**Kick-off: cordless tracked pool cleaner**

Our dealers sell the pumps, filters and fittings that we make. Their customers now ask for a cleaner without a cable on the water, so we need a battery-driven tracked robot that scrubs and vacuums private pools unattended. Plan for 30,000 a year.

**What it must do**
- Clean the floor, walls and waterline of a pool of 80 m² and 2.5 m depth on one charge, running 90 minutes.
- Move at least 9 m³/h of water through its filter and keep back grit of 0.2 mm.
- Hold 2.5 litres of debris, or 1 kg of wet leaves. The owner empties it without tools.
- Shed most of its water within 10 seconds of being lifted out.

**Limits**
- Size: 450 mm long, 420 mm wide, 310 mm high, to suit our pallet pattern.
- Mass: 9 kg dry. One hand lifts it out, so the handhold must take 150 N with water still inside.
- Battery: under 100 Wh, so that it ships under the simpler lithium rules. It charges from our existing 12.6 V, 2.5 A charger.
- Electrical parts: IP68 at full depth, extra-low voltage only (class III).
- No 12 mm test finger may reach a pump blade, even with the filter removed.
- Water: chlorinated or salt, 10 to 35 °C. Outside the pool it stands in the sun.
- Dealers must be able to replace motors and seals with hand tools.

**Cost**
Direct cost is to stay under €140, charger excluded.

**Who makes it**
We have a toolroom, presses, moulding machines from 50 to 800 tonnes, turning, welding, tube bending, powder coating and assembly lines. Our regular suppliers cover castings, rubber, textiles, springs, foam, electronics, motors, battery packs and standard hardware.

**Design reasoning**

**What the pool asks of it**

An 80 m² pool of 10 × 8 m has 36 m × 2.5 m = 90 m² of wall, so there are 170 m² to sweep. The battery limit sets the power: 99 Wh over 1.5 h leaves 66 W for everything. The load cases are a climb up a smooth wet wall, a jammed track or brush, 0.25 bar on every seal, and the 150 N lift.

**1. Let the hull flood and keep one dry box**

A sealed hull between the tracks would enclose about 0.27 × 0.33 × 0.16 m = 14 litres. At 9 kg it would float. Separate capsules for each motor would sink, but need more seals and wet connectors. I flood the hull and put both drive motors, the battery and the board in one PC-ABS housing, with the pump motor under its cover.

A 3 mm silicone cord in a 2.3 mm groove is squeezed by 23 %. Twelve screws, at most 64 mm apart, stand outside the cord, so none pierces the dry space. Water pressure pushes the cover onto the seal.

**2. Use the pump to hold it on the wall**

A centrifugal pump with a side outlet would leave only suction, an estimated 2 N, to press the robot on. An axial impeller that throws the water straight out of the top adds thrust. At 10 m³/h, 2.8 kg/s leaves at about 1.1 m/s, which gives 3.1 N.

I estimate the weight in water on a wall at 2.5 N, with some air still trapped. To hold still there, the tracks need a friction of 2.5 / 5.1 = 0.49; fully flooded it is about 3 N and 0.6. Climbing at full speed adds about 1.6 N of drag and takes 0.8 to 0.9. EPP foam in the wheels and under the nose, and two stainless ballast plates low in the tub, set this trim. Removing one plate takes off 54 g in water.

The impeller is 56 mm across with a pitch of about 48 mm. At 2,800 rpm it would move 18 m³/h without slip, so 45 % may be lost. It needs 0.12 N m, or 35 W; the motor is rated at 50 W. Glass-filled nylon keeps its thin blades stiff.

**3. Drive track and brush from one ring gear**

A motor on the wheel axis would have to take the full 4 N m of a jam. Instead, a 24-tooth pinion runs in a 96-tooth ring gear inside the front wheel, so the motor sees 1 N m. A 28-tooth gear in the same ring drives the brush. This saves a third gearmotor and its sealed shaft.

- **Speed:** the gearmotor turns at 86 rpm on 10.8 V and the wheel at 21.5 rpm. The track moves 0.515 m per turn, or 11 m/min.
- **Coverage:** 990 m × 0.263 m of brush = 260 m², or 1.5 passes.
- **Torque:** 0.45 N m × 4 = 1.8 N m, of which I count on 1.5. The brush takes an estimated 0.3 × 96/28 = 1.0 N m. The rest gives 5.7 N per track, 11 N in all, against 2.5 N of weight and about 1.6 N of drag.
- **Teeth in a jam:** 1 N m / 18 mm = 55 N, or about 16 MPa at the acetal pinion's root.
- **Bearings:** the plain bush beside the pinion takes about 76 N in a jam, or 0.7 MPa. The ball bearing takes 17 N.

The brush turns at 74 rpm. Its tips sweep backward over the floor at about 0.24 m/s, toward the inlet.

**4. Make the dry unit drop in from above**

Each stainless output shaft ends about 1.5 mm inside the chassis wall. The whole unit therefore lowers in, and the pinions reach through the wall to it. Two spigots set it in line with the bushes, and an Oldham coupling takes up 0.5 mm between gearmotor and shaft. Each shaft passes two 8 × 18 × 5 lip seals.

**5. One wheel for four places**

Front and rear wheels are the same acetal moulding, 120,000 a year, although the rear ones don't use their ring gear. The cost aim decides this. HDPE bushes on the stub axles run in pool water.

The TPU track is endless, with 134 teeth. It is moulded 0.6 % short, so it stays taut without a tensioner. Lips on the chassis and the brims of the wheel faces keep it on.

**6. Bring the water through the basket**

A basket taken out from below would mean turning a wet robot over. This one lifts out by a handle under a rear lid that opens 100°. Water enters a 22 × 166 mm slot at 0.76 m/s and passes a silicone flap, which shuts when the pump stops. It leaves through 180 micron mesh over about 650 cm² of windows, at only 43 mm/s. Joints between shell, panel, lid and chassis are lapped, because an open seam would bypass the filter.

Fins less than 11 mm apart close the gap round the pump's mouth. The widest gap in the outlet grille is 11.4 mm.

Air leaves the top of the hull through a 3 mm notch in the grille's rim, into the pump's outlet. Vents in the grip's trough would draw in unfiltered water; here only filtered water runs back, an estimated 0.1 m³/h.

**7. Lift at the front, drain at the rear**

The grip is the front edge of the top panel, so the tail hangs low when the robot is lifted. Four drain windows in the rear wall, 2,000 mm² together, then lie near the bottom. Flaps outside them are sucked shut while the pump runs.

With the body still level, the two front shell screws take 81 % of 150 N, or 61 N each. Six screws hold the panel, two of them beside the grip. I estimate that the grip rises 3 mm.

**8. Power and leads**

Three pairs of lithium cells in series suit the 12.6 V charger. The pump takes 4.2 A and the drives 0.8 A each; with board and lamp I allow 6 A, or 65 W. On the floor, where less thrust will do, the board lowers the pump's voltage to 10 V. At 2,600 rpm it still moves 9.3 m³/h, and takes an estimated 7 W less. The board connects the charging socket to the pack only when it senses a charger, so the pins are dead in the water.

Socket, button and lamp leads have sealed plugs on the dry cover and a service loop each. Wires inside are long enough to plug in with the cover held 100 mm up.

**Making it**

- **Injection moulded:** ASA for the blue parts in the sun; ABS for chassis, wheel faces, side covers and brush cores; acetal for gears, wheels and latch; PP for the basket; TPU and TPE for tracks and brush. Steel moulds suit 30,000 a year, and ask for draft and even walls.
- **Machined after moulding:** the bearing and seal seats of the dry housing.
- **Die cut:** flaps, mesh and battery pad. **Pressed and expanded:** housing seal; foam floats.
- **Metal:** stamped brackets, strap and ballast; output shafts turned, ground and, by an outside firm, case-hardened; sintered coupling hubs; cut brush rod; coiled latch spring.
- **Bought:** gearmotors, pump motor, battery, bearings, lip seals, switch, socket, connectors and screws. The boards are made to our layout.

**Assembly**

1. Press bearings onto the shafts, and these into the housing, then shims and seals.
2. Fit battery, gearmotors and board. Fit the pump to the cover, plug in and close.
3. Fit ballast, drain flaps, bushes, brush, track guides and side covers to the chassis.
4. Lower the dry unit in. Fit pinions, wheels and tracks, then floats and basket.
5. Hold the finished top above the chassis, screw on its three plugs, lower it and fit four screws.
6. Add wheel floats and faces.

For service, the wheel faces lever off and the grille snaps out over the impeller. With tracks, front wheels, pinions and top off, and four screws underneath out, the dry unit lifts out.

**Check against the brief**

- Pool coverage: to be tested; 1.5 passes on paper leave little for overlap and turns. Wall and waterline: missed on smooth wet tile, which can't be relied on for 0.8, and to be tested on other walls; friction is the weak spot, more so with a clogged filter. At the waterline the nose also leaves the water and loses its buoyancy, which the sums above leave out; the added weight, and the friction it asks for, have to be worked out. More foam must lighten the robot in water; how much depends on the tracks' measured friction, and it must still sink.
- 90 minutes: 97.5 of 99 Wh with the pump always at full speed, a 2 % margin that age soon takes. Slowed for the floor's 42 minutes, the pump saves about 5 Wh, which makes the margin 7 %. Age will in time take more than that too; to be tested, also on an aged pack and in water of 10 °C, and the gain has to be measured. The battery limit rules out a bigger pack, so pump and drives must draw less to leave room for age.
- Battery limit and charger: met, 99 Wh and 12.6 V.
- Flow: 10 m³/h expected, and 9.3 on the floor; to be tested, and missed near the end of a charge, as the pump moves less than 9 m³/h once the pack gives less than 9.7 V, or 3.2 V a cell, which a run on nearly the whole charge reaches. The pump motor needs a faster winding, which the board slows on a full pack. Grit: the mesh meets it with 0.18 mm, and the air vent lets only filtered water back; what the hull's joints let past is to be tested.
- Debris: met, about 2.9 litres beside the inlet throat. 1 kg of leaves: to be tested on the door's catch. Emptying without tools: met, as lid latch, basket handle and door catch all work by hand.
- Draining: the hull holds about 12 litres. At 0.3 m of head the windows take about 8 s, and longer with the flaps' resistance; to be tested.
- Size: met, 392 × 377 × 271 mm, or 279 high with the socket cap hanging open.
- Mass: met, 8 kg. Lift of 150 N: to be tested; brim-full it would weigh nearly 200 N, so it must first drain at the surface. Not every owner will wait, so the grip and its screws must bear 200 N plus the jerk of a lift: missed, for they are laid out for 150 N. The jerk, and the ribs and screws that it asks for, have to be worked out.
- IP68: to be tested. Under the lip seals, grit would wear unhardened stainless steel, and a leak would reach the lithium cells. All three shafts are therefore carburised at low temperature, which hardens them and keeps them salt-proof, at extra cost. The case is thin; how long it lasts in grit is part of the test.
- Class III: met, 12.6 V at most. Test finger: its full 12 mm is stopped with 0.6 mm to spare at the grille; how far its tapered tip reaches between the fins is to be tested. If it touches a blade, the fins must stand closer.
- Water and sun: to be tested, above all acetal in chlorine and the ABS wheel faces and side covers in the sun. Parts that fail need another plastic, such as ASA for the ABS ones. The latch spring is wound from 316, as 304 would pit first in salt water.
- Service with hand tools: met; the motors are held by screws and plugged to the board, and the lip seals can be levered out once their shafts are bare.
- Cost: not costed; parts, material and labour have to be summed against the €140. The shared wheel, the four equal brush cores and the brush without its own motor serve it.

One more doubt: set down without rocking, the robot holds extra air until its drives turn. Whether it still sinks with that air has to be worked out, as it weighs only about 2.5 N in water.

**Open points**

- The model that follows has no extra foam for smooth tile, no faster pump winding, no lower draw to leave room for the pack's age and no grip for 200 N and the jerk of a lift.
- All four must be worked out and made, the open sums done and the open tests passed, before its release.

design.py (build123d, millimetres) builds the pieces and their assembly, and ends with product, the parts list, where each made piece names the folder of its shop programs. Its other words: bodies: what moves as one, the first standing still; joins: how the copies of a body hold; joints: a tree, each at 0 in the pose drawn; after: joints that move first; holds_by: the pair that keeps a setting, or hand, or load; stops: copies that meet at the end of a range; couples: gears, screws, belts and cables; springs: their two ends; cables: drawn only; order: each copy with the way it comes from, and how far; show: about six seconds of the product at work; comes_out: pulls right out; slack: loose by nature, but captive; limbs: a latch, tab or flap that bends as part of its piece; yearly: how many are made in a year; spec: the ratings, loads, sizes and flows of such a product; drives: what moves each axis; tools: tool points with their payload. Part 1 of 4:

FILE: design.py
"""Cordless tracked pool cleaner. The front (grip, brush) is -x, the left side (charging socket) is -y."""

from functools import cache
from math import acos, atan2, cos, degrees, hypot, pi, radians, sin, sqrt, tan

from build123d import *


SIDES = (-1, 1)  # left, right
WALL, SKIN = 2.5, 3  # mouldings in general; the dome
DRAFT, DEEP_DRAFT = 1, 0.6  # degrees: bosses and ribs; deep walls
SEAM = 0.4
ST29, ST35, ST42, ST48 = 2.9, 3.5, 4.2, 4.8  # thread-forming screws, ISO 7049
PILOT, CLEAR = 0.8, 1.12  # of the screw's diameter

# Running gear
WHEELBASE, AXLE_Z = 210, 89
FRONT_X, REAR_X = -WHEELBASE / 2, WHEELBASE / 2
TRACK_Y, TRACK_W = 143, 39  # inboard edge, width
BAND_R, BAND_T, TRACK_ARCH = 80.5, 3, 2
TOOTH_H, WHEEL_TEETH, RUN_TEETH = 2.5, 74, 30
TRACK_STRETCH = 0.006  # the track is drawn as moulded, short in pitch; stretched to the wheels' pitch, it stays taut
TRACK_R = (BAND_R + BAND_T / 2) / (1 + TRACK_STRETCH) - BAND_T / 2
TRACK_PITCH = 2 * pi * (TRACK_R + BAND_T / 2) / WHEEL_TEETH  # one pitch all round, on the middle of the band, about which it bends
TRACK_SPAN = RUN_TEETH * TRACK_PITCH
RIB_H = AXLE_Z - BAND_R  # over the band's inner face
TRACK_LIP = 3  # inboard lip that runs behind the wheels' teeth
RIB_FOOT, RIB_TOP, RIB_BEVEL = 7, 3, 4.5
WHEEL_W, RIM_R, RIM_BORE_R, WHEEL_LAND = 39, 77.7, 75, 4
WEB_Z, HUB_R, HUB_L = 8.5, 19.5, 31
PETALS, WEB_HOLE_R, WEB_HOLE_D = 5, 60, 18
FRONT_PHASE, REAR_PHASE = -90, -90 + 21 * 360 / WHEEL_TEETH  # a hole of the rear wheel's web stands over the shell's screw
STUB_D, STUB_Y, SLEEVE_D = 28, 174.3, 33
KEY_W, KEY_H = 4, 2.5  # keys that keep the bushes from turning
FACE_R, FACE_CROWN_R, FACE_H, FACE_RELIEF, PETAL_DEPTH = 80, 77, 6.5, 0.4, 3.5
BEAD, BEAD_Z, FACE_TAB_W = 0.7, 14, 12  # five spring tabs hold a face: 45 N puts it on, 35 N at its notch levers it off
SKIRT_R = RIM_BORE_R - BEAD - 0.25
COVER_Y, COVER_R, COVER_Z, COVER_X, COVER_DEPTH, COVER_DISH = 184, 82, (12.5, 165), 63, 12, 1.5
COVER_POSTS, POST_Y, POST_D = ((-22, 150), (22, 150), (0, 40)), 158, 8.4
GUIDE_X, GUIDE_W, GUIDE_WAIST = 36, 24, 18
COVER_RIM, CLIP_W, CLIP_T, CLIP_WINDOW = 2.4, 16, 2.2, (-8.5, -5)  # two clips of the guide hold a side cover by its rim

# Gears: the pinion and the brush gear both run in the front wheel's ring
MODULE, BACKLASH, GEAR_W, PINION_W = 1.5, 0.3, 8, 7
RING_TEETH, PINION_TEETH, BRUSH_TEETH = 96, 24, 28
PINION_ANGLE, BRUSH_ANGLE = -24, -138
JOURNAL_D, JOURNAL_L, BUSH_D, BUSH_L, BUSH_FLANGE = 14, 8.7, 18, 6.5, 1
BUSH_Y = TRACK_Y - 2  # a gear stands 1 mm off its bush and 1.5 off the wheel's web, which takes up the scatter of the tub's width


def polar(r, angle, x=0, y=0):
    return x + r * cos(radians(angle)), y + r * sin(radians(angle))


DRIVE_X, DRIVE_Z = polar(MODULE * (RING_TEETH - PINION_TEETH) / 2, PINION_ANGLE, FRONT_X, AXLE_Z)
BRUSH_X, BRUSH_Z = polar(MODULE * (RING_TEETH - BRUSH_TEETH) / 2, BRUSH_ANGLE, FRONT_X, AXLE_Z)
BUSHES = (DRIVE_X, DRIVE_Z), (BRUSH_X, BRUSH_Z)

# Brush: its fins reach 0.5 below the tracks, and bend as they sweep the floor
BRUSH_R, BRUSH_Y, CORE_L, CORE_R, CORE_FLANGE_R = 55.4, 3, 65.5, 31.5, 38
FINS, FIN_T, FIN_PARTS, FIN_SLIT, SLEEVE_R, KEYS = 24, 1.6, 6, 1.5, 34.5, 4
ROD_D, ROD_L, HEX_AF, HEX_L = 8, 294, 11.5, 11
STRETCH = 0.021  # of the sleeve on its cores
SUPPORT_R, SUPPORT_T, SUPPORT_SCREWS = 32, 3, (-148, -122)

# Chassis
SIDE_IN, SIDE_OUT, NOSE_R = 136, 138.5, 46
FLOOR_Z, FLOOR_T, HOOD_R = 13.5, 3.5, 58
SHELF_Z, SHELF_T, SHELF_X, LIP_Z = 135, 3.2, (-162, -99), 116
TAIL_X, TAIL_Z, TAIL_R = 166, 97, 80
TAIL_LIP_X, TAIL_LIP_Y = 176.9, 119.8  # it shuts the gap under the lid
TRAY_X, TRAY_Y, TRAY_H = (-160, -104), 50, 10
TAB_Y, TAB_Z = 116, 124
VENT_Y, VENT_W, VENT_H = (28, 84), 12, 4  # they let the air out of the brush bay
INLET_X, INLET_W, INLET_L, INLET_Z = 79, 22, 166, 52
KNOB_Y, KNOB_Z, KNOB_D, KNOB_PEG = (24, 101), 69, 14, 6.5
DRAIN_Z, DRAIN_FLAP_T = (43, 58), 1.5
FUNNEL_X, FUNNEL_Y, FUNNEL_Z, FUNNEL_T = (70, 125), sum(KNOB_Y) / 2, (62, 82, 104), 2  # sloping ribs that lead the basket in

# Trim: it sinks level with the air that stays in its pockets, and is light enough in water for the pump to hold it on a wall.
# A ballast plate less takes off 54 g.
BALLAST, BALLAST_AT, BALLAST_Z, BALLAST_HOLES, BALLAST_HOLE_D = (38, 104, 2), (112, 58), 27.5, 36, 4.2
FLOAT_AT, FLOAT, FLOAT_H = (-130, 84), (54, 52), 64
WHEEL_FLOAT_R, WHEEL_FLOAT_Z = (20.3, 53), (11.6, 39.6)
FOAM_DENSITY = 0.15  # g/cm3

# Dome: the ridge line on the centre plane, front to rear, and along it (0 to 1) the crown and the edge radius
RIDGE = ((-197, 112), (-189, 135), (-175, 168), (-157, 200), (-135, 227), (-112, 245), (-87, 251), (-50, 250), (-10, 245),
         (37, 235), (76, 222), (109, 206), (139, 183), (161, 155), (175, 125), (180, 103), (182, 84), (183, 68))
CROWN = ((0, 11), (0.24, 11), (0.42, 7), (0.6, 6), (0.85, 1), (1, 0.5))
EDGE_R = ((0, 27), (0.17, 24), (0.36, 7), (1, 7))
FAN_Z, DOME_SECTIONS = 55, 24
DOME_Y, WAIST_Z, SIDE_LEAN = 140, 188, 5.5
BAND = ((-84, 244, 52), (-48, 243, 55), (-10, 238, 56), (37, 227, 57), (80, 211, 60), (112, 195, 65), (140, 175, 72), (162, 148, 80),
        (176, 123, 89), (184, 106, 94))  # the sunken middle band: x, z, half width
BAND_FLANK = 2.4  # run of its flanks for each mm of depth
NOSE_Z, SKIRT_Z, ARCH_R, FENDER_R, FENDER_Z = 132, 84, BAND_R - 0.05, 84.5, 104
LAP, LAP_PLAY, LEDGE_T, LEDGE_END = 4, 0.1, 2.2, 144  # the hull's joints are lapped, so that the pump draws through the basket
SEAM_X, SEAM_Y, SEAM_Z, PANEL_FRONT, PANEL_CORNER = 37, 128, 230, (-121, -96), 14
GRIP_Z, GRIP_Y, GRIP_X = 207, 49, (-85, -54)  # floor of the grip well, half width, its opening in the top
GRIP_FRAME, GRIP_FRAME_X = 6, (-158.5, -156)  # the seam round the grip's opening: beside it; in front, at the middle and at the corners
PANEL_SCREWS = ((-106.5, 62, 226, 180), (-76, 118, 227, 90), (16, 118, 218, 90))  # x, y, z, the way to the shell's skin
HANGER_T, HANGER_W, HANGER_WALL, HANGER_WEB = 4, 14, 5.6, 24  # floor, width, screw to wall, depth of the webs
WELL_EAR, WELL_EAR_Z = (-74, 61), 228
OUTLET_VENT, OUTLET_VENT_W, OUTLET_VENT_TOP = 199, 3, 239  # angle, width and top of the notch that lets the air out of the dome
REST_Y, REST_Z = (60, 92), 219
HINGE_X, HINGE_Z, HINGE_D, LID_OPEN = 175, 91, 4, 100
STAY_AT, QUADRANT, LUG_Y, CHEEK_Y = (170, 112), (148.5, 161, 76), (122.1, 125.1), 134.3  # stop pin; front, rear and foot of the quadrant
PIN_D, PIN_L, EAR_Y = 3, 14, (50.6, 53.2)  # of the latch
NOSE_RIBS, BAFFLE_T = (30, 75), 3
LATCH_X, LATCH_Z, LATCH_Y, LATCH_OPEN = 48, 217.5, 54, 18
POCKET_Z, KEEPER_Z, HOOK_Y = 193, 205, (20, 34)
SPRING_X, SPRING_D, SPRING_WIRE, SPRING_TOP, SPRING_FREE = 42.8, 5, 0.65, 222, 36
SOCKET_AT, SOCKET_Z, SOCKET_D, SOCKET_DISH = (-42, -96), 242, 24, 31
SOCKET_SHANK = 20  # M20 x 1.5: hole and nut pass over the plug of its lead
TETHER_AT = (SOCKET_AT[0] + 26, SOCKET_AT[1] - 2)
CAP_D, CAP_L, CAP_RIBS, CAP_AT, CAP_HEADING = 30, 24, 20, (-47, -65, 263.2), 55
BUTTON_AT, BUTTON_Z, BUTTON_L, BUTTON_W, BUTTON_H, BUTTON_STROKE = (-40, 105), 247, 27, 17, 9, 1.5
SWITCH_Z, SWITCH_EARS, BUTTON_RIM = 232, 20, 1.5
WINDOW_AT, WINDOW_LEAN, WINDOW_L, WINDOW_W = (-174.5, 169), 26, 60, 10
LAMP_Z, LENS_DEPTH = 6, 18
LAMP_LEAD_D, TONGUE_W, TONGUE_END, TIE_Z = 3.5, 8, 34, 29  # the lead lies 10 mm deep in resin, and is tied to a tongue of the window

# Pump
PUMP_X = -11
GRILLE_Z, GRILLE_SEAT, GRILLE_TILT, GRILLE_D, GRILLE_RINGS, SPOKES = 241, 222, 6, 68, (42, 14), 6
DUCT_Z, DUCT_BORE, DUCT_EAR_R, DUCT_EARS = 108, (58, 62), 43, (125, 235, 45, 315)  # it ends above the flat cover of the dry housing
DUCT_EAR_Z, GRILLE_BARS_Z, COLLAR_Z = GRILLE_SEAT - WALL, 10, 2  # the last two above the grille's seat
SPOKE_PHASE, GRILLE_TABS, GRILLE_TAB_W, GRILLE_BARB = 52, 3, 8, (0.8, 1.5)  # barb: how far out, how high
GUARD_FINS = 16  # 10.5 mm apart round the duct's mouth, which keeps fingers off the impeller
IMPELLER_Z, IMPELLER_D, IMPELLER_H, BLADES, BLADE_SPAN = 110, 56, 12, 4, 76
HUB_D, IMPELLER_FLAT, BLADE_T = 15, 3.2, (3.2, 1.8)  # blades at the root and at the tip

# Dry housing and what it holds
BOX_X, BOX_Y, BOX_TOP, BOX_WALL, BOX_CORNER, FLANGE_W = (-75, 22), 104, 92, 4, 8, 13
BOX_BASE = FLOOR_Z + FLOOR_T
BOX_FLOOR, COVER_T = BOX_BASE + BOX_WALL, 3
CORD_D, CORD_OFFSET, GROOVE_W, GROOVE_DEPTH = 3, 3.3, 3.8, 2.3
BOX_SCREWS = [(x, s * y) for s in SIDES
              for x, y in ((BOX_X[0] - 9, 32), (BOX_X[0] - 9, 92), (BOX_X[1] + 9, 32), (BOX_X[1] + 9, 92), (-34, BOX_Y + 9), (6, BOX_Y + 9))]
BOX_FEET = [(x, s * y) for s in SIDES for x, y in ((-62, 80), (8, 92))]
SPIGOT_D, SPIGOT_H = 7.4, 2  # round the two front feet; they set the drives in line with their bushes
SHAFT_D, BEARING_D, SEAL_D, SEAL_W = 8, 16, 18, 5  # bearing 688, seals DIN 3760 8 x 18 x 5
BEARING_Y, SHIM_T = BOX_Y + 3, 0.5
BEARING_SEAT, SEALS_END = BEARING_D - 0.02, BEARING_Y + 3 * SEAL_W + SHIM_T  # bored to N7
LAND_D, END_D = 7.95, 7.5  # the bearing passes freely over the seals' land, and their lips over the flat
SHOULDER_D, SHAFT_END, SHAFT_FLAT, FLAT_L, TAP_DEPTH = 10, 133.5, 2.5, 10, 9
COLLAR_D, COLLAR_Y = 13, (103.2, 106)
DOG_W, DOG_H, DISC_L, DISC_PLAY, HUB_LENGTH = 4, 3, 8, 0.2, 7  # Oldham coupling: it takes up 0.5 mm between gearmotor and output shaft
DISC_Y = COLLAR_Y[0] - DISC_PLAY - DISC_L
HUB_Y = DISC_Y - DISC_PLAY - HUB_LENGTH
MOTOR_Y, MOTOR_D, MOTOR_L, MOTOR_SHAFT, MOTOR_FLAT, MOTOR_HOLES, MOTOR_PILOT = 85.5, 36, 81, 6, 2.5, 14, 12
CAN_D, SADDLE_Y, SADDLE_T = 34.8, 13, 2.4  # saddles in housing and cover hold the tail of each gearmotor
BRACKET_T, BRACKET_W, BRACKET_Z, BRACKET_TOP, BRACKET_FOOT, BRACKET_HOLES = 2, 32, 43, 87, 13.5, (10.5, 8.5)
PUMP_MOTOR_D, PUMP_MOTOR_L, PUMP_EAR = 52, 32, 22
BATTERY, BATTERY_X = (74, 132, 23), -17
STRAP_X, STRAP_Y, STRAP_W, STRAP_T, PAD_T, PAD_L = -38, 71, 12, 1.5, 2, 112
BOARD, BOARD_AT, BOARD_HOLES = (50, 160, 1.6), (-7, 49), (20.5, 75)
LAMP_BOARD = (50, 10, 1.6)
LEADS, LEAD_SOCKET_H, LEAD_PLUG_H = {"charge": (3, -67), "button": (3, 67), "lamp": (7, 44)}, (7, 14), 34
HEADERS = {"J1": (-12, -62, "XT30"), "J2": (-19, -42, "XH5"), "J3": (-19, 42, "XH5"), "J4": (-12, 62, "XT30"),
           "J5": (12, -62, "XH2"), "J6": (12, 62, "XH2"), "J7": (18, 42, "XH2"), "J8": (18, -42, "XH2")}  # from the board's centre
HEADER_SIZES = {"XT30": (5.2, 10.2, 16), "XH5": (5.8, 14.9, 10), "XH2": (5.8, 7.4, 10)}  # with the plug in
POWER_PITCH, POWER_HOLE = 5, 1.8  # XT30

# Basket: 3.45 litres over all
BASKET_X, BASKET_Y, BASKET_Z, BASKET_CORNER = (43, 157), 119.5, 36, 9
BASKET_TOP, BASKET_TOP_X, BASKET_TOP_Y, BASKET_SLOPE_X, BASKET_SLOPE = 187, (48, 154.5), 114.5, 68, 27
BAR, RAIL_Z, MESH_T = 7, (48, 104), 0.3
DOOR_Z, BASKET_LIFT = BASKET_Z - WALL, 220
THROAT_Z, FLAP_T, PEG_Y, PEG_X = 88, 2, (35, 70), INLET_X - 20  # flap of 60 Shore A: it opens at 3 mbar and bears 14 when shut
PEG_D, PEG_HOLE, PEG_HEAD = 3, 3.2, (4.7, 2.6, 2.2)  # the flap is buttoned over four pegs; head: root, top, height
THROAT_STEPS, THROAT_FLARE = ((46, 1.2), (54, 0.6)), 2  # top and thickness of each step; lead-in
DOOR_HINGE, KNUCKLE_R, KNUCKLE_Y, DOOR_OPEN = (42.4, 32.6), 3.1, (95.7, 103, 110), 90  # x, z; the door's knuckle, then the frame's lug
CATCH_W, CATCH_T, CATCH_Z, CATCH_LIP, BARB_W, BARB, CATCH_OPEN = 30, 1.4, (42, 46.5), (2.8, 12), 12, 1.2, 10  # lip: how far out, how high
HANDLE_X, HANDLE_Y, HANDLE_Z, HANDLE_W, HANDLE_T = 112, 52, (172, 189), 16, 3.8  # it lies parallel to the roof, with 18 mm for the fingers


# ---------------------------------------------------------------- features that many pieces share

def slope(angle):
    return tan(radians(angle))


def cut(*solids):
    add(list(solids), mode=Mode.SUBTRACT)


def turned(*outline):
    """A solid of revolution about z from (r, z) corners."""
    return Solid.revolve(Face(Wire.make_polygon([(r, 0, z) for r, z in outline])), 360, Axis.Z)


def post(d, root, tip, x=0, y=0, draft=DRAFT):
    """A round boss or core pin along z, d across at its tip."""
    return Pos(x, y) * turned((0, root), (d / 2 + abs(tip - root) * slope(draft), root), (d / 2, tip), (0, tip))


def rod(d, z0, z1, x=0, y=0):
    return post(d, z0, z1, x, y, draft=0)


def pilot(screw, mouth, end, x=0, y=0):
    """The cored hole for a thread-forming screw."""
    depth = abs(end - mouth)
    return post(screw * PILOT - 2 * (depth - min(depth / 2, 6)) * slope(DEEP_DRAFT), mouth, end, x, y, DEEP_DRAFT)


def outline(*corners, plane=Plane.XY):
    """A closed wire through (u, v) corners; (u, v, r) is rounded by r, and (u, v, "arc") is a point on the arc between its neighbours."""
    points, path, edges = [Vector(*c[:2]) for c in corners], [], []
    for k, corner in enumerate(corners):
        here, word = points[k], corner[2] if len(corner) > 2 else 0
        if word and word != "arc":
            a, b = (points[k - 1] - here).normalized(), (points[(k + 1) % len(points)] - here).normalized()
            half = acos(a.dot(b)) / 2
            path += [(here + a * (word / tan(half)), 0), (here + (a + b).normalized() * (word / sin(half) - word), "arc"), (here + b * (word / tan(half)), 0)]
        else:
            path.append((here, word))
    for k, (here, word) in enumerate(path):
        after, next_word = path[(k + 1) % len(path)]
        if word:
            edges.append(Edge.make_three_point_arc(path[k - 1][0], here, after))
        elif not next_word:
            edges.append(Edge.make_line(here, after))
    return plane * Wire(edges)


def frame(x0, x1, y0, y1, z, r=0, grow=0):
    """A rectangle at height z with corner radius r, grown all round."""
    r = r and r + grow
    x0, x1, y0, y1 = min(x0, x1) - grow, max(x0, x1) + grow, min(y0, y1) - grow, max(y0, y1) + grow
    return outline((x0, y0, r), (x1, y0, r), (x1, y1, r), (x0, y1, r), plane=Plane.XY.offset(z))


def ruled(*wires):
    return Solid.make_loft(list(wires), ruled=True)


def rib(x0, x1, y0, y1, root, tip, r=0, draft=DRAFT):
    """A block along z with these sizes at its tip, wider at its root."""
    return ruled(frame(x0, x1, y0, y1, root, r, abs(tip - root) * slope(draft)), frame(x0, x1, y0, y1, tip, r))


def block(x0, x1, y0, y1, z0, z1, r=0):
    return Solid.extrude(Face(frame(x0, x1, y0, y1, z0, r)), (0, 0, z1 - z0))


def across(corners, y0, y1):
    """An (x, z) outline drawn from y0 to y1."""
    return Solid.extrude(Face(outline(*corners, plane=Plane.XZ.offset(-y0))), (0, y1 - y0, 0))


def along(corners, x0, x1):
    """A (y, z) outline drawn from x0 to x1."""
    return Solid.extrude(Face(outline(*corners, plane=Plane.YZ.offset(x0))), (x1 - x0, 0, 0))


def oval(length, width, z, x=0, y=0):
    a, r = (length - width) / 2, width / 2
    return outline((x - a, y - r), (x + a, y - r), (x + a + r, y, "arc"), (x + a, y + r), (x - a, y + r), (x - a - r, y, "arc"), plane=Plane.XY.offset(z))


def stadium(r):
    """The (x, z) outline that runs round both axles at radius r."""
    return (FRONT_X, AXLE_Z - r), (REAR_X, AXLE_Z - r), (REAR_X + r, AXLE_Z, "arc"), (REAR_X, AXLE_Z + r), (FRONT_X, AXLE_Z + r), (FRONT_X - r, AXLE_Z, "arc")


def hexagon(flats, root, tip, draft=0):
    plan = lambda size, z: outline(*(polar(size / sqrt(3), 60 * k) for k in range(6)), plane=Plane.XY.offset(z))
    return ruled(plan(flats + 2 * abs(tip - root) * slope(draft), root), plan(flats, tip))


def with_flat(d, flat, root, tip, draft=0):
    """A shaft or its bore, with a flat toward +x at that distance from the axis."""
    return post(d, root, tip, draft=draft) - across([(flat + abs(tip - root) * slope(draft), root), (d, root), (d, tip), (flat, tip)], -d, d)


def key(r0, r1, top, play=0):
    """The key of a bush, from r0 to r1 along +x; with play, its notch."""
    return block(r0, r1, -KEY_W / 2 - play, KEY_W / 2 + play, top - KEY_H - play, top)


def around(solid, count, start=0):
    return [Rot(0, 0, start + 360 * k / count) * solid for k in range(count)]


def both(*solids):
    """Features of the right side, and their mirror images on the left."""
    return [*solids, *(s.mirror(Plane.XZ) for s in solids)]


def outward(side, x, z, y=0, angle=0):
    """A place on that side with its z pointing outboard, and its x at angle from +x toward +z."""
    return Plane((x, side * y, z), x_dir=(cos(radians(angle)), 0, sin(radians(angle))), z_dir=(0, side, 0)).location


def facing(way, x, y, z):
    """A place with its z along +x (way = 1) or -x."""
    return Plane((x, y, z), x_dir=(0, 1, 0), z_dir=(way, 0, 0)).location


def involute(teeth, addendum, dedendum, thinning):
    """The outline of a 20 degree spur gear with a tooth on +x."""
    pitch = MODULE * teeth / 2
    base, low, high = pitch * cos(radians(20)), pitch - dedendum * MODULE, pitch + addendum * MODULE
    unroll = lambda r: tan(a := acos(min(base / r, 1))) - a
    half = lambda r: degrees((pi * MODULE / 2 - thinning) / (2 * pitch) + unroll(pitch) - unroll(r))
    start = max(base, low)
    flank = [(low, ())] * (low < base) + [(start, ()), ((start + high) / 2, ("arc",)), (high, ())]
    tooth = [(r, -half(r), word) for r, word in flank] + [(r, half(r), word) for r, word in flank[::-1]]
    return outline(*((*polar(r, a + 360 * k / teeth), *word) for k in range(teeth) for r, a, word in tooth))


# ---------------------------------------------------------------- the dome, from which shell, top panel and lid are cut

def blend(rows, t):
    (a, u), (b, v) = next(pair for pair in zip(rows, rows[1:]) if t <= pair[1][0])
    f = (t - a) / (b - a)
    return u + (v - u) * f * f * (3 - 2 * f)


def dome_section(ridge, t, inset):
    """A cut through the dome's fan axis: crowned top, rounded edges, leaning sides."""
    centre = Vector(0, 0, FAN_Z)
    out = (ridge @ t - centre).normalized()
    top = (ridge @ t - centre).length - inset / out.cross(ridge % t).length
    crown, edge = blend(CROWN, t) / SEAM_Y**2, blend(EDGE_R, t) - 0.8 * inset
    side = lambda r: DOME_Y - inset - slope(SIDE_LEAN) * (FAN_Z + r * out.Z - WAIST_Z)
    at = lambda y, r: centre + out * r + Vector(0, y, 0)
    start = side(top - crown * SEAM_Y**2) - edge
    brow = top - crown * start**2
    knee = brow - 2 * crown * start * edge
    edges = [Edge.make_bezier(at(-start, brow), at(0, 2 * top - brow), at(start, brow)), Edge.make_line(at(-side(15), 15), at(side(15), 15))]
    for s in SIDES:
        edges += [Edge.make_bezier(at(s * start, brow), at(s * side(knee), knee), at(s * side(knee - edge), knee - edge)),
                  Edge.make_line(at(s * side(knee - edge), knee - edge), at(s * side(15), 15))]
    return Wire(edges)


@cache
def plain_dome(inset):
    ridge = Edge.make_spline([(x, 0, z) for x, z in RIDGE])
    return Solid.make_loft([dome_section(ridge, k / (DOME_SECTIONS - 1), inset) for k in range(DOME_SECTIONS)])


@cache
def dome(inset):
    """The dome with its sunken band, that far under the outer face."""
    floor, sections, rise = Edge.make_spline([(x, y, z) for x, z, y in BAND]), [], 12
    for k in range(14):
        p, way = floor @ (k / 13), floor % (k / 13)
        out = Vector(-way.Z, 0, way.X).normalized()
        low = Vector(p.X - inset * (k == 0), 0, p.Z) - out * inset
        high = low + out * rise - Vector(5 * (k == 0), 0, 0)
        y = p.Y + inset * 0.2
        sections.append(Wire.make_polygon([low - (0, y, 0), low + (0, y, 0), high + (0, y + rise * BAND_FLANK, 0), high - (0, y + rise * BAND_FLANK, 0)]))
    return (plain_dome(inset) - Solid.make_loft(sections)).solid()


@cache
def flanked_dome(inset):
    """The dome with the upright band of its sides, beside the tracks."""
    y = lambda z: DOME_Y - inset + (WAIST_Z - z) * slope(DEEP_DRAFT)
    return (plain_dome(inset) & along([(-y(0), 0), (y(0), 0), (y(300), 300), (-y(300), 300)], -250, 250)).solid()


def top_opening(grow, rear, low=70):
    """The room of top panel and lid in the shell, as far back as rear; it widens upward."""
    def plan(z):
        g = grow + (z - 240) * slope(0.7)
        nose, corner, y, r = PANEL_FRONT[0] - g, PANEL_FRONT[1], SEAM_Y + g, PANEL_CORNER + g
        centre = (corner + PANEL_CORNER - 4, SEAM_Y - PANEL_CORNER)
        far = ((centre[0] - nose - r) ** 2 + centre[1] ** 2) / (2 * (centre[0] - nose - r))  # from the corner's centre to the front arc's
        angle = degrees(atan2(centre[1], centre[0] - nose - r - far))
        half = [(rear, y), (centre[0], y), (*polar(r, (90 + angle) / 2, *centre), "arc"), polar(r, angle, *centre)]
        return outline(*half, (nose, 0, "arc"), *((u, -v, *w) for u, v, *w in half[::-1]), plane=Plane.XY.offset(z))
    return ruled(plan(low), plan(300))


def grip_plan(z, grow, front=-200):
    rear, y = GRIP_X[1] - 3 + grow, GRIP_Y + grow
    return outline((front - grow, -y), (rear, -y, 4 + grow), (rear, y, 4 + grow), (front - grow, y), plane=Plane.XY.offset(z))


def grip_room(front=-200):
    """The hollow behind and under the grip bar."""
    return ruled(grip_plan(GRIP_Z, 0, front), grip_plan(GRIP_Z + 90, 90 * slope(2.5), front))


def finger_room(grow=0):
    """The pocket in the lid that holds the latch and takes the fingers."""
    def plan(z, y, knee, rear):
        half = [(SEAM_X - 20, y + grow), (knee + grow / 2, y + grow), (rear + grow, y - 16 + grow / 2)]
        return outline(*half, *((u, -v) for u, v in half[::-1]), plane=Plane.XY.offset(z))
    return ruled(plan(POCKET_Z - grow, LATCH_Y + 0.3, 56, 73), plan(POCKET_Z + 60, LATCH_Y + 2, 60, 96))


WINDOW = Plane((WINDOW_AT[0], 0, WINDOW_AT[1]), x_dir=(sin(radians(WINDOW_LEAN)), 0, cos(radians(WINDOW_LEAN))),
               z_dir=(cos(radians(WINDOW_LEAN)), 0, -sin(radians(WINDOW_LEAN))))
SHELL_SCREW = polar(WEB_HOLE_R, REAR_PHASE, REAR_X, AXLE_Z)
REAR_TAB_Y, FRONT_TAB_X, BAFFLE_X = 130.3, SHELF_X[0] - 0.8, SHELF_X[0] - 0.3 - LAP_PLAY


def side_face(z, inside=True):
    """Where the inner face of the chassis' side wall lies at height z: in the tub, or in the open ends."""
    return SIDE_IN - (AXLE_Z + BAND_R - z if inside else z - AXLE_Z + BAND_R) * slope(0.55)


def wheel_arch(y):
    """The room of the chassis' side wall and the track, from y outward."""
    return ruled(*(outline(*stadium(ARCH_R + (at - SEAM_Y) * slope(DRAFT)), plane=Plane.XZ.offset(-at)) for at in (y, 200)))


def window_slot():
    return WINDOW * ruled(oval(WINDOW_L + 0.8, WINDOW_W + 0.8, -4), oval(WINDOW_L, WINDOW_W, 7))


def behind_seam(gap):
    """What lies behind the seam between top panel and lid, which leans with their draft."""
    x = lambda z: SEAM_X + gap + (SEAM_Z - z) * slope(DEEP_DRAFT)
    return across([(x(0), 0), (250, 0), (250, 300), (x(300), 300)], -200, 200)


def stay_slot(y0, y1, grow=0):
    """The arc in a quadrant of the lid, in which the stop pin runs; its end takes the pin when the lid is open."""
    r, start = hypot(STAY_AT[0] - HINGE_X, STAY_AT[1] - HINGE_Z), degrees(atan2(STAY_AT[1] - HINGE_Z, STAY_AT[0] - HINGE_X))
    end = start + LID_OPEN - degrees(0.25 / r)
    at = lambda radius, angle: polar(radius, angle, HINGE_X, HINGE_Z)

    def section(y):
        w = HINGE_D / 2 + 0.25 + grow + (y - LUG_Y[0]) * slope(DEEP_DRAFT)
        return outline(at(r + w, start), (*at(r + w, (start + end) / 2), "arc"), at(r + w, end), (*polar(w, end + 90, *at(r, end)), "arc"), at(r - w, end),
                       (*at(r - w, (start + end) / 2), "arc"), at(r - w, start), (*polar(w, start - 90, *at(r, start)), "arc"), plane=Plane.XZ.offset(-y))
    return ruled(section(y0), section(y1))


def at_hanger(x, y, z, way):
    """The top of a hanger's floor at its screw, with +x toward the shell's skin."""
    return Pos(x, y, z) * Rot(0, 0, way)


def hanger():
    """A box for a screw of the top panel: a floor and a wall between two cheeks, which run on as webs down the skin."""
    half, wall, front = HANGER_W / 2, HANGER_WALL, -5.5
    web = across([(front, -HANGER_T), (40, -HANGER_T - HANGER_WEB * 2), (40, 30), (wall + 1, 30), (wall + 1, -1), (front, -1)], -20, 20)
    cheek = across([(front + 0.3, -1), (wall + 1, -1), (wall + 1, 30), (wall - 0.6, 30), (wall - 1, 12), (front + 0.4, 1.5)], -20, 20)
    return rib(front, wall + 1, -half - 0.6, half + 0.6, -HANGER_T, 0).fuse(
        ruled(frame(wall, wall + 3, 1 - half, half - 1, -HANGER_T + 0.2), frame(wall + 0.4, wall + 3.4, 1 - half, half - 1, 30)),
        *both(web & rib(-20, 50, half - 1.3, half - 0.1, 31, -60, draft=DEEP_DRAFT), cheek & rib(-20, 20, half - 1.7, half, -2, 31, draft=DEEP_DRAFT)))


def hanger_gaps():
    """The room over each hanger, where the ledge is broken."""
    return both(*(at_hanger(*screw) * block(-10, HANGER_WALL + 1, -HANGER_W / 2 - 2, HANGER_W / 2 + 2, -HANGER_T, 60) for screw in PANEL_SCREWS))


def ledge_room():
    """The strip along the edge of the top opening in which the ledge lies."""
    return top_opening(SKIN, LEDGE_END, low=150).cut(top_opening(-LAP, 250), block(-200, 0, -GRIP_Y - 4.5, GRIP_Y + 4.5, 0, 400), *hanger_gaps())


def grip_seam():
    def plan(g):
        nose, corner, y = GRIP_FRAME_X[0] - g, GRIP_FRAME_X[1] - g, GRIP_Y + GRIP_FRAME + g
        return outline((-110, -y), (-110, y), (corner + 3, y), (corner, y - 3), (nose, 0, "arc"), (corner, 3 - y), (corner + 3, -y), plane=Plane.XY.offset(180))
    return Solid.extrude(Face(plan(0.4)), (0, 0, 80)) - Solid.extrude(Face(plan(-0.4)), (0, 0, 80)) - plain_dome(0.5)


def make_shell():
    """The nose and the two flanks of the dome, round the opening of top panel and lid."""
    with BuildPart() as shell:
        add(flanked_dome(0))
        cut(flanked_dome(SKIN))
        # Tabs for the front screws, rear cheeks for the lid's pins and the rear screws
        tab = rib(FRONT_TAB_X - WALL, FRONT_TAB_X - 0.1, TAB_Y - 11, TAB_Y + 11, 200, TAB_Z - 7, draft=DEEP_DRAFT)
        cheek = rib(SHELL_SCREW[0] - 8, 200, SEAM_Y - 6, REAR_TAB_Y - 0.6, 190, SKIRT_Z, draft=DEEP_DRAFT)
        add([plain_dome(SKIN / 2) & s for s in both(cheek)])
        cut(block(-250, -100, -200, 200, 0, NOSE_Z), block(-100, 250, -200, 200, 0, SKIRT_Z),
            across(stadium(ARCH_R), -200, 200) & block(-250, 0, -200, 200, 0, 300))
        add([s - (block(-250, 0, -200, 200, NOSE_Z + 10, 300) - plain_dome(SKIN / 2)) for s in both(tab)])
        add([plain_dome(SKIN / 2) & s  # ribs under which the baffle lies
             for s in both(*(rib(-200, FRONT_TAB_X - 1, y - 0.7, y + 0.7, 200, NOSE_Z + BAFFLE_T + 0.1, draft=DEEP_DRAFT) for y in NOSE_RIBS))])
        # Fenders that follow the tracks round the rear wheels
        fender = turned((ARCH_R - 8, SEAM_Y + 1), (FENDER_R, SEAM_Y + 3), (FENDER_R, TRACK_Y - 2.2), (ARCH_R - 8, TRACK_Y))
        fender = outward(1, REAR_X, AXLE_Z) * fender & across([(REAR_X - 20, 200), (REAR_X - 25, FENDER_Z), (250, FENDER_Z), (250, 200)], 0, 200)
        add([s - flanked_dome(SKIN / 2) for s in both(fender)])
        cut(*both(wheel_arch(REAR_TAB_Y + 1.5)))
        # The top opening, with a ledge under the edges of panel and lid, and the panel's hangers
        add([(s & plain_dome(SKIN / 2)) - Pos(0, 0, -LEDGE_T) * plain_dome(SKIN + LAP_PLAY) for s in ledge_room().solids()])
        cut(top_opening(0, 250) - (plain_dome(SKIN + LAP_PLAY) & block(-250, LEDGE_END + 1, -200, 200, 0, 400)), grip_room(), grip_seam())
        boxes = both(*(at_hanger(*screw) * hanger() for screw in PANEL_SCREWS))
        add([s & plain_dome(SKIN + 1) for s in boxes] + [(s & plain_dome(SKIN / 2)) - top_opening(1, 250) for s in boxes])
        add(both(rib(FRONT_X + 5, REAR_X - 5, SIDE_OUT + 2 * LAP_PLAY, DOME_Y - 0.05, AXLE_Z + BAND_R + 1, AXLE_Z + BAND_R - LAP)))  # laps over the side walls
        # Outside the cheeks: bosses of the rear screw and the lid's pins, and a fin that shuts the gap to the chassis
        fin = outward(1, SHELL_SCREW[0], 0) * rib(-3.6, -1.8, -160, -SKIRT_Z - 0.2, REAR_TAB_Y - 2, CHEEK_Y + 0.3)
        add(both(outward(1, *SHELL_SCREW) * post(8, REAR_TAB_Y - 2, side_face(SHELL_SCREW[1] - 4)),
                 *(outward(1, *at) * post(9, REAR_TAB_Y - 2, CHEEK_Y) for at in ((HINGE_X, HINGE_Z), STAY_AT)),
                 fin & flanked_dome(SKIN / 2), fin & outward(1, REAR_X, AXLE_Z) * rod(2 * ARCH_R + 2, REAR_TAB_Y + 1.2, TRACK_Y)))
        cut(*both(*(rod(ST35 * CLEAR, z - 5, z + 1, x, y) for x, y, z, _ in PANEL_SCREWS),
                  outward(1, *SHELL_SCREW) * pilot(ST35, SIDE_OUT, SEAM_Y - 5),
                  *(outward(1, *at) * rod(HINGE_D - 0.05, SEAM_Y - 5, SIDE_OUT) for at in ((HINGE_X, HINGE_Z), STAY_AT)),
                  facing(-1, FRONT_TAB_X, TAB_Y, TAB_Z) * rod(ST35 * CLEAR, -1, 5)))
        cut(window_slot())
    return shell.part


def make_nose_baffle():
    """It shuts the gap between the shell's nose and the chassis' shelf, so that the pump draws through the basket."""
    with BuildPart() as baffle:
        add(block(-200, BAFFLE_X, -CHEEK_Y, CHEEK_Y, NOSE_Z, NOSE_Z + BAFFLE_T))
        add(plain_dome(SKIN + 0.1), mode=Mode.INTERSECT)
        cut(*both(block(FRONT_TAB_X - WALL - 0.5, FRONT_TAB_X + 2, TAB_Y - 11.5, TAB_Y + 11.5, NOSE_Z, NOSE_Z + BAFFLE_T)))
    return baffle.part


def duct_ears():
    return [polar(DUCT_EAR_R, a, PUMP_X) for a in DUCT_EARS]


def make_top_panel():
    """The fixed front half of the top; its front edge is the grip bar."""
    edge = SEAM_X - SEAM / 2
    with BuildPart() as panel:
        add(dome(0))
        cut(dome(SKIN))
        # Under the skin: bosses, the ribs of the grip bar, the keeper of the latch, collars for grille, socket and button
        bosses = both(*(post(POST_D, 260, z, x, y) for x, y, z, _ in PANEL_SCREWS), post(6.5, 260, WELL_EAR_Z, *WELL_EAR))
        bosses += [post(6, 260, DUCT_EAR_Z, x, y) for x, y in duct_ears()]
        bosses += [post(6.5, 260, SWITCH_Z, BUTTON_AT[0] + s * SWITCH_EARS, BUTTON_AT[1]) for s in SIDES]
        ribs = [rib(GRIP_X[0] - 5, GRIP_X[0] - 2.2, -122, 122, 260, 234), rib(-114, -112.2, -GRIP_Y + 2, GRIP_Y - 2, 260, 236),
                rib(edge - 2.2, edge + 1, -HOOK_Y[1] - 18, HOOK_Y[1] + 18, 260, KEEPER_Z, draft=DEEP_DRAFT),
                rib(edge - 2, edge + 1, -122, 122, 260, REST_Z - WALL),
                *both(rib(PANEL_SCREWS[0][0], GRIP_X[0] - 4, PANEL_SCREWS[0][1] - 0.9, PANEL_SCREWS[0][1] + 0.9, 260, 234.5))]
        collars = [post(GRILLE_D + 4.5, 260, GRILLE_SEAT + COLLAR_Z, PUMP_X), post(SOCKET_DISH + 6, 260, SOCKET_Z - WALL, *SOCKET_AT, draft=8),
                   ruled(oval(BUTTON_L + 5.4, BUTTON_W + 5.4, 260, *BUTTON_AT), oval(BUTTON_L + 4.4, BUTTON_W + 4.4, BUTTON_Z - BUTTON_H, *BUTTON_AT))]
        add(dome(SKIN / 2) & bosses[0].fuse(*bosses[1:], *ribs, *collars))
        add(top_opening(-SEAM, 250, low=200) - behind_seam(-SEAM / 2), mode=Mode.INTERSECT)
        add(both(rib(edge - 1.5, edge + LAP, *REST_Y, REST_Z - WALL, REST_Z)))  # ledges on which the lid lies
        cut(post(SOCKET_DISH, SOCKET_Z + 10, SOCKET_Z, *SOCKET_AT, draft=25), Pos(PUMP_X, 0, GRILLE_SEAT) * outlet_vent())
        cut(across([(edge - 0.6, KEEPER_Z), (edge - 4, KEEPER_Z + 3.4), (edge - 4, KEEPER_Z)], -70, 70))
        cut(grip_room(front=GRIP_X[0] + 1.5), post(GRILLE_D + SEAM, 260, GRILLE_SEAT, PUMP_X), rod(SOCKET_SHANK + 0.3, 230, 260, *SOCKET_AT),
            ruled(oval(BUTTON_L + 0.5, BUTTON_W + 0.5, BUTTON_Z - 10, *BUTTON_AT), oval(BUTTON_L + 1, BUTTON_W + 1, 260, *BUTTON_AT)))
        pilots = [*both(*(pilot(ST35, z, 246, x, y) for x, y, z, _ in PANEL_SCREWS), pilot(ST29, WELL_EAR_Z, 248, *WELL_EAR)),
                  *(pilot(ST29, DUCT_EAR_Z, 242, x, y) for x, y in duct_ears()),
                  *(pilot(ST29, SWITCH_Z, 246, BUTTON_AT[0] + s * SWITCH_EARS, BUTTON_AT[1]) for s in SIDES)]
        cut(*(dome(SKIN - 0.8) & pilots[0].fuse(*pilots[1:])).solids(), rod(2, 230, 260, *TETHER_AT))
    return panel.part


def pocket_wall(front, rear):
    """The front wall of the latch pocket, notched for the hooks; it laps the keeper, so that the pump draws no water there."""
    wall = across([(front, POCKET_Z - 1), (rear + 0.2, POCKET_Z - 1), (rear, KEEPER_Z + 3), (front, KEEPER_Z + 3)], -LATCH_Y - 1.5, LATCH_Y + 1.5)
    return wall.cut(*both(rib(-50, 100, HOOK_Y[0] - 0.8, HOOK_Y[1] + 0.8, 220, KEEPER_Z - 7)))


def make_lid():
    """The rear half of the top, hinged at its lower edge; two slotted quadrants limit its opening."""
    edge = SEAM_X + SEAM / 2
    with BuildPart() as lid:
        add(dome(0))
        cut(dome(SKIN))
        # Under the skin: the latch pocket, bosses for its pins, feet that lie on the top panel
        inner = [finger_room(SKIN), *both(rib(edge - 1, edge + 2.2, REST_Y[0] + 0.5, REST_Y[1] - 0.5, 260, REST_Z),
                                          rib(LATCH_X - 3, LATCH_X + 3, LATCH_Y + 2, EAR_Y[0] - 1.6 + PIN_L, 260, LATCH_Z - 4))]
        add([dome(SKIN / 2) & s for s in inner])
        add(top_opening(-SEAM, 250, low=SKIRT_Z) & behind_seam(SEAM / 2), mode=Mode.INTERSECT)
        front, rear, foot = QUADRANT
        quadrant = across([(front, foot, 4), (rear, foot, 2), (rear + 0.2, SKIRT_Z + 0.8), (190, SKIRT_Z + 0.8), (190, 180), (front - 1.5, 180)], 100, 140)
        add([dome(SKIN / 2) & s for s in both(quadrant & rib(140, 200, *LUG_Y, 181, foot, draft=DEEP_DRAFT))])
        cut(finger_room())
        add(pocket_wall(SEAM_X, edge + 2) & behind_seam(SEAM / 2))
        add(post(SPRING_D + 3, POCKET_Z - 1, SPRING_TOP - 2.7, SPRING_X, draft=DEEP_DRAFT))  # cup of the spring; its mouth stops the latch
        add(both(rib(LATCH_X + 4, LATCH_X + 6, LATCH_Y - 4, LATCH_Y + 1.2, POCKET_Z - 1, LATCH_Z - 3.5)))  # rests of the latch
        cut(post(SPRING_D + 0.4, SPRING_TOP, POCKET_Z, SPRING_X, draft=DEEP_DRAFT))
        cut(*both(outward(1, LATCH_X, LATCH_Z) * rod(PIN_D - 0.05, LATCH_Y - 1, LATCH_Y + PIN_L),
                  outward(1, HINGE_X, HINGE_Z) * rod(HINGE_D + 0.25, LUG_Y[0] - 1, LUG_Y[1] + 1), stay_slot(LUG_Y[0] - 1, LUG_Y[1] + 1)))
    return lid.part


PADDLE_FRONT, KEEPER_FACE, HOOK_Z = SEAM_X + 3.2 - LATCH_X, SEAM_X - SEAM / 2 - LATCH_X, KEEPER_Z - LATCH_Z - 0.3  # from the latch's pivot


def paddle_top(x, drop=0):
    return 10.3 - (x - PADDLE_FRONT) * slope(15) - drop


def hook_face():
    """The front of a hook, from the paddle down and up again to its barb."""
    return [(PADDLE_FRONT + 0.22, paddle_top(PADDLE_FRONT, 1)), (PADDLE_FRONT - 0.1, HOOK_Z - 1), (KEEPER_FACE + 0.4, HOOK_Z - 1),
            (KEEPER_FACE - 2.6, HOOK_Z + 2), (KEEPER_FACE - 3.2, HOOK_Z + 1.4)]


def make_latch():
    """About its pivot. Lifting the paddle's rear edge swings both hooks from under the keeper."""
    front, keeper, hook, top = PADDLE_FRONT, KEEPER_FACE, HOOK_Z, paddle_top
    plan = lambda g, z: outline((front - g, -LATCH_Y + 0.3 - g, 2), (5 + g, -LATCH_Y + 0.3 - g), (12.5 + g, -28), (14 + g, 0, "arc"), (12.5 + g, 28),
                                (5 + g, LATCH_Y - 0.3 + g), (front - g, LATCH_Y - 0.3 + g, 2), plane=Plane.XY.offset(z))
    with BuildPart() as latch:
        add(ruled(plan(-0.25, 12), plan(0, -2)) & across([(-12, top(-12)), (20, top(20)), (20, top(20, 3)), (-12, top(-12, 3))], -60, 60))
        ear = across([(-4, top(-4, 1)), (-3.6, -3.5, 3), (5.5, -3.5), (5.8, top(5.8, 1))], 0, LATCH_Y) & rib(-20, 20, *EAR_Y, 12, -4)
        leg = across([*hook_face(), (keeper - 1, hook - 4.2), (front + 2.7, hook - 4.2), (front + 3.2, top(front + 3, 1))], 0,
                     LATCH_Y) & rib(-20, 20, *HOOK_Y, 12, -20)
        add(both(ear, leg))
        add([post(SPRING_D + 0.2, top(SPRING_X - LATCH_X, 2), SPRING_TOP - LATCH_Z, SPRING_X - LATCH_X),
             post(3, SPRING_TOP - LATCH_Z + 1, SPRING_TOP - LATCH_Z - 1.5, SPRING_X - LATCH_X, draft=5)])
        cut(*both(outward(1, 0, 0) * rod(PIN_D + 0.25, LATCH_Y - 7, LATCH_Y)))
    return latch.part


def make_grip_well():
    """The trough under the grip bar, screwed to the top panel."""
    with BuildPart() as well:
        add(ruled(grip_plan(GRIP_Z - SKIN, SKIN), grip_plan(WELL_EAR_Z, SKIN + 0.8), grip_plan(260, SKIN + 0.4)) & dome(SKIN + 0.3))
        add(both(rib(WELL_EAR[0] - 5, WELL_EAR[0] + 5, GRIP_Y + 2, WELL_EAR[1] + 5, WELL_EAR_Z - WALL, WELL_EAR_Z)))
        cut(grip_room(), rib(GRIP_X[0] - 5.5, GRIP_X[0] - 1.7, -70, 70, 260, 233.5, draft=2))
        cut(*both(rod(ST29 * CLEAR, WELL_EAR_Z - 4, WELL_EAR_Z + 1, *WELL_EAR)))
    return well.part


def grille_rim():
    """The outside of the grille's rim, from its foot up."""
    r = GRILLE_D / 2
    return [(r - 0.05, 0), (r + 0.05, GRILLE_BARB[1]), (r - 0.3, GRILLE_Z - GRILLE_SEAT + 5)]


def outlet_vent():
    """The notch through the panel's collar and the grille's rim, from the dome into the pump's outlet; z = 0 is the grille's seat."""
    r, half = GRILLE_D / 2, OUTLET_VENT_W / 2
    return Rot(0, 0, OUTLET_VENT) * rib(r - 5, r + 5, -half, half, -1, OUTLET_VENT_TOP - GRILLE_SEAT)


def make_grille():
    """Two rings and six spokes in a rim. Three tabs snap under the panel's collar; levered out, it frees the way to the impeller."""
    height, (barb, crest), half = GRILLE_Z - GRILLE_SEAT, GRILLE_BARB, GRILLE_TAB_W / 2
    r, top, between = GRILLE_D / 2, height + 5, SPOKE_PHASE - 180 / SPOKES
    hook = turned((r - 1, 0), (r - 0.05, 0), (r + barb, crest - 0.1), (r + barb, crest), (r - 0.2, COLLAR_Z + 0.2), (r - 1, COLLAR_Z + 0.2))
    tab = rib(r - 6, r + 3, -half, half, GRILLE_BARS_Z, 0) - post(GRILLE_D - 2.8, 0, GRILLE_BARS_Z)
    relief = rib(r - 6, r + 2, -half - 1.2, half + 1.2, 0, GRILLE_BARS_Z) - tab
    with BuildPart() as grille:
        with BuildSketch(Plane.XZ):
            Polygon((r - 3.2, 0), *grille_rim(), (r - 3.2, top), (r - 3.5, GRILLE_BARS_Z), align=None)
        revolve(axis=Axis.Z)
        add([turned((d / 2 - 1.3, GRILLE_BARS_Z), (d / 2 + 1.3, GRILLE_BARS_Z), (d / 2 + 1, top), (d / 2 - 1, top)) for d in GRILLE_RINGS])
        add(around(rib(GRILLE_RINGS[1] / 2, r - 2, -1, 1, GRILLE_BARS_Z, top), SPOKES, SPOKE_PHASE))
        # Slits beside the tabs, notch for the duct's key, air vent
        cut(*around(relief, GRILLE_TABS, between), block(-r - 1, 5 - r, -2.2, 2.2, 0, 2.2), outlet_vent())
        add(around(hook & block(0, r + 2, 0.2 - half, half - 0.2, 0, 5), GRILLE_TABS, between))
        cut(Pos(0, 0, height) * Rot(0, GRILLE_TILT, 0) * block(-60, 60, -60, 60, 0, 40))
    return grille.part


def make_duct():
    """It surrounds the impeller and widens toward the grille; z = 0 is its mouth."""
    low, high, seat = DUCT_BORE[0] / 2, DUCT_BORE[1] / 2, GRILLE_SEAT - DUCT_Z
    with BuildPart() as duct:
        with BuildSketch(Plane.XZ):
            Polygon((low, 0), (low + 1.3, 0), (low + WALL + 0.1, 4), (high + WALL, seat - WALL), (GRILLE_D / 2 + 4.5, seat - WALL),
                    (GRILLE_D / 2 + 4.3, seat + COLLAR_Z + 2), (GRILLE_D / 2 + 2.8, seat + COLLAR_Z + 2), (GRILLE_D / 2 + 2.45, seat + COLLAR_Z + 1.4),
                    (GRILLE_D / 2 + 2.4, seat), (high, seat), align=None)
        revolve(axis=Axis.Z)
        add([Rot(0, 0, a) * block(high + 1, DUCT_EAR_R + 4.5, -4.5, 4.5, seat - 2 * WALL, seat - WALL) for a in DUCT_EARS])
        add(block(-GRILLE_D / 2 - 3, -high - 0.3, -2, 2, seat - 1, seat + 1.8))  # key that clocks the grille
        cut(*(rod(ST29 * CLEAR, seat - 7, seat - 2, x - PUMP_X, y) for x, y in duct_ears()))
    return duct.part


BUTTON_FOOT = -BUTTON_H - 0.5 - BUTTON_RIM

def make_button():
    """An oval key on the plunger of the start switch, captive by its rim under the panel's collar; z = 0 is its top."""
    with BuildPart() as button:
        with BuildSketch(Plane.XY.offset(BUTTON_FOOT + BUTTON_RIM)):
            SlotOverall(BUTTON_L, BUTTON_W)
        extrude(amount=-BUTTON_FOOT - BUTTON_RIM, taper=DRAFT)
        fillet(button.edges().group_by(Axis.Z)[-1], 1.5)
        with BuildSketch(Plane.XY.offset(BUTTON_FOOT)):
            SlotOverall(BUTTON_L + 2 * BUTTON_RIM, BUTTON_W + 2 * BUTTON_RIM)
        extrude(amount=BUTTON_RIM)
        cut(ruled(oval(BUTTON_L - 3.6, BUTTON_W - 3.6, BUTTON_FOOT), oval(BUTTON_L - 3.9, BUTTON_W - 3.9, -2)))
        add(post(8, -1, 1 - BUTTON_H))
        cut(rod(4.9, 1 - BUTTON_H, -2))
    return button.part


def make_window():
    """A clear trough behind the slot in the shell; z points into the robot."""
    local = lambda solid: WINDOW.location.inverse() * solid
    length, width = LAMP_BOARD[0] + 0.6, LAMP_BOARD[1] + 0.6
    with BuildPart() as window:
        add(ruled(oval(WINDOW_L - 0.3, WINDOW_W - 0.3, -3), oval(WINDOW_L - 0.1, WINDOW_W - 0.1, 5)) & local(plain_dome(0.3)))
        add(rib(-WINDOW_L / 2 - 3, WINDOW_L / 2 + 3, -9, 9, 0, 6, r=3) & local(plain_dome(SKIN + 0.1)))
        add(rib(-length / 2 - 2, length / 2 + 2, -width / 2 - 2, width / 2 + 2, 5, LENS_DEPTH, r=2.5))
        add(rib(-TONGUE_W / 2, TONGUE_W / 2, width / 2 + 0.45, width / 2 + 1.8, LENS_DEPTH - 1, TONGUE_END, draft=DEEP_DRAFT))
        cut(rib(-length / 2, length / 2, -width / 2, width / 2, LENS_DEPTH, LAMP_Z, r=0.6), ruled(oval(length - 2, 6, LAMP_Z), oval(length - 2.4, 5.6, 3.2)))
    return window.part


def make_cap():
    """z = 0 is its mouth; the counterbore squeezes the socket's O-ring by 20 %, and a moulded M24 x 2 thread follows."""
    with BuildPart() as cap:
        with BuildSketch(Plane.XZ):
            Polygon((SOCKET_D / 2 + 1.2, 0), (CAP_D / 2, 0), (CAP_D / 2 - 0.1, 3), (CAP_D / 2 - 0.8, 3.5), (CAP_D / 2 - 1.2, CAP_L - 1.5),
                    (CAP_D / 2 - 2.7, CAP_L), (0, CAP_L), (0, CAP_L - 2),
                    (SOCKET_D / 2 - 1, CAP_L - 2), (SOCKET_D / 2 - 0.7, 9), (SOCKET_D / 2, 9), (SOCKET_D / 2 + 0.08, 3.2), (SOCKET_D / 2 + 0.8, 2.8),
                    (SOCKET_D / 2 + 0.84, 0.5), align=None)
        revolve(axis=Axis.Z)
        add(around(rib(CAP_D / 2 - 1.7, CAP_D / 2 - 0.45, -0.6, 0.6, 2.5, CAP_L - 2), CAP_RIBS))
        add(post(3.5, CAP_L - 1, CAP_L + 2))  # stud of the tether
    return cap.part


def float_plan(z, grow):
    return frame(-FLOAT[0] / 2, FLOAT[0] / 2, -FLOAT[1] / 2, FLOAT[1] / 2, z, 6, grow)


def make_float():
    """Closed-cell foam that stands in a pocket of the shelf, under the shell's front shoulder."""
    with BuildPart() as foam:
        add(ruled(float_plan(0, 0), float_plan(FLOAT_H, -1.6)))
        cut(across([(-39, 12), (24, 100), (-39, 100)], -40, 40))
    return foam.part


def make_latch_spring():
    with BuildPart() as spring:
        with BuildSketch():
            Circle(SPRING_D / 2)
            Circle(SPRING_D / 2 - SPRING_WIRE, mode=Mode.SUBTRACT)
        extrude(amount=SPRING_TOP - POCKET_Z)
    return spring.part


# ---------------------------------------------------------------- chassis

def tub_outline(inset):
    """The middle of the chassis from the rear edge of the shelf to the top of the rear wall: 0 is its underside, FLOOR_T its inside."""
    wall = inset * SHELF_T / FLOOR_T
    hood, tail = HOOD_R + inset * 0.8, TAIL_R - wall
    shelf, floor, rear = SHELF_Z - SHELF_T + wall, FLOOR_Z + inset, TAIL_X - wall
    keel = degrees(atan2(floor - AXLE_Z, sqrt(tail**2 - (AXLE_Z - floor) ** 2)))
    heel = -degrees(acos((rear - 0.8 - REAR_X) / tail))
    return [(SHELF_X[1] - SHELF_T + wall, shelf, 2 + inset), polar(hood, 40, BRUSH_X, BRUSH_Z), (*polar(hood, 22, BRUSH_X, BRUSH_Z), "arc"),
            polar(hood, 3, BRUSH_X, BRUSH_Z),
            (BRUSH_X + hood + 0.5, floor, 5 - inset), polar(tail, keel, REAR_X, AXLE_Z), (*polar(tail, (keel + heel) / 2, REAR_X, AXLE_Z), "arc"),
            polar(tail, heel, REAR_X, AXLE_Z), (rear, TAIL_Z)]


def between_sides(inside):
    return along([(s * side_face(z, inside), z) for s, z in ((-1, -60), (1, -60), (1, 260), (-1, 260))], -300, 300)


def tub_room():
    """The flooded inside of the chassis."""
    return across([(SHELF_X[0] - 0.3, 260), (SHELF_X[0] - 0.3, SHELF_Z), *tub_outline(FLOOR_T), (TAIL_X + 1.5, TAIL_Z), (TAIL_X + 1.5, 260)],
                  -150, 150) & between_sides(True)


def open_room():
    """The brush bay, and what lies under and behind the tub between the side walls."""
    lip = SHELF_X[0] - 0.3
    return across([(-300, -60), (-300, 260), (lip, 260), (lip, SHELF_Z), (lip + 0.3, LIP_Z), (lip + 2.7, LIP_Z), (lip + 3, SHELF_Z - SHELF_T), *tub_outline(0),
                   (TAIL_X + 1.5, TAIL_Z), (TAIL_X + 1.5, 260), (300, 260), (300, -60)], -150, 150) & between_sides(False)


def tail_face(z):
    """The outer face of the rear wall at height z."""
    (x0, z0), (x1, z1) = tub_outline(0)[-2:]
    return x0 + (x1 - x0) * (z - z0) / (z1 - z0)


def drain_windows():
    step = (KNOB_Y[1] - KNOB_Y[0]) / 2
    return [facing(1, TAIL_X, KNOB_Y[0] + step * (k + 0.5), 0) * rib(-step / 2 + 2.5, step / 2 - 2.5, *DRAIN_Z, 1, -5, r=3) for k in range(2)]


def side_outline(y, less=0):
    """A side wall: the stadium inside the track, with a nose round the brush."""
    r, nose, apart = BAND_R - less, NOSE_R - less, hypot(BRUSH_X - FRONT_X, BRUSH_Z - AXLE_Z)
    half = degrees(acos((apart**2 + r**2 - nose**2) / (2 * apart * r)))
    front = lambda angle, radius=r: polar(radius, angle, FRONT_X, AXLE_Z)
    return outline(*stadium(r)[:5], (*front(135), "arc"), front(BRUSH_ANGLE - half), (*front(BRUSH_ANGLE, apart + nose), "arc"), front(BRUSH_ANGLE + half),
                   (*front(-98), "arc"), plane=Plane.XZ.offset(-y))


def vents():
    roof = SHELF_Z - SHELF_T
    return both(*(block(SHELF_X[0] - 5, SHELF_X[0] + 3.5, y - VENT_W / 2, y + VENT_W / 2, roof - VENT_H, roof) for y in VENT_Y))
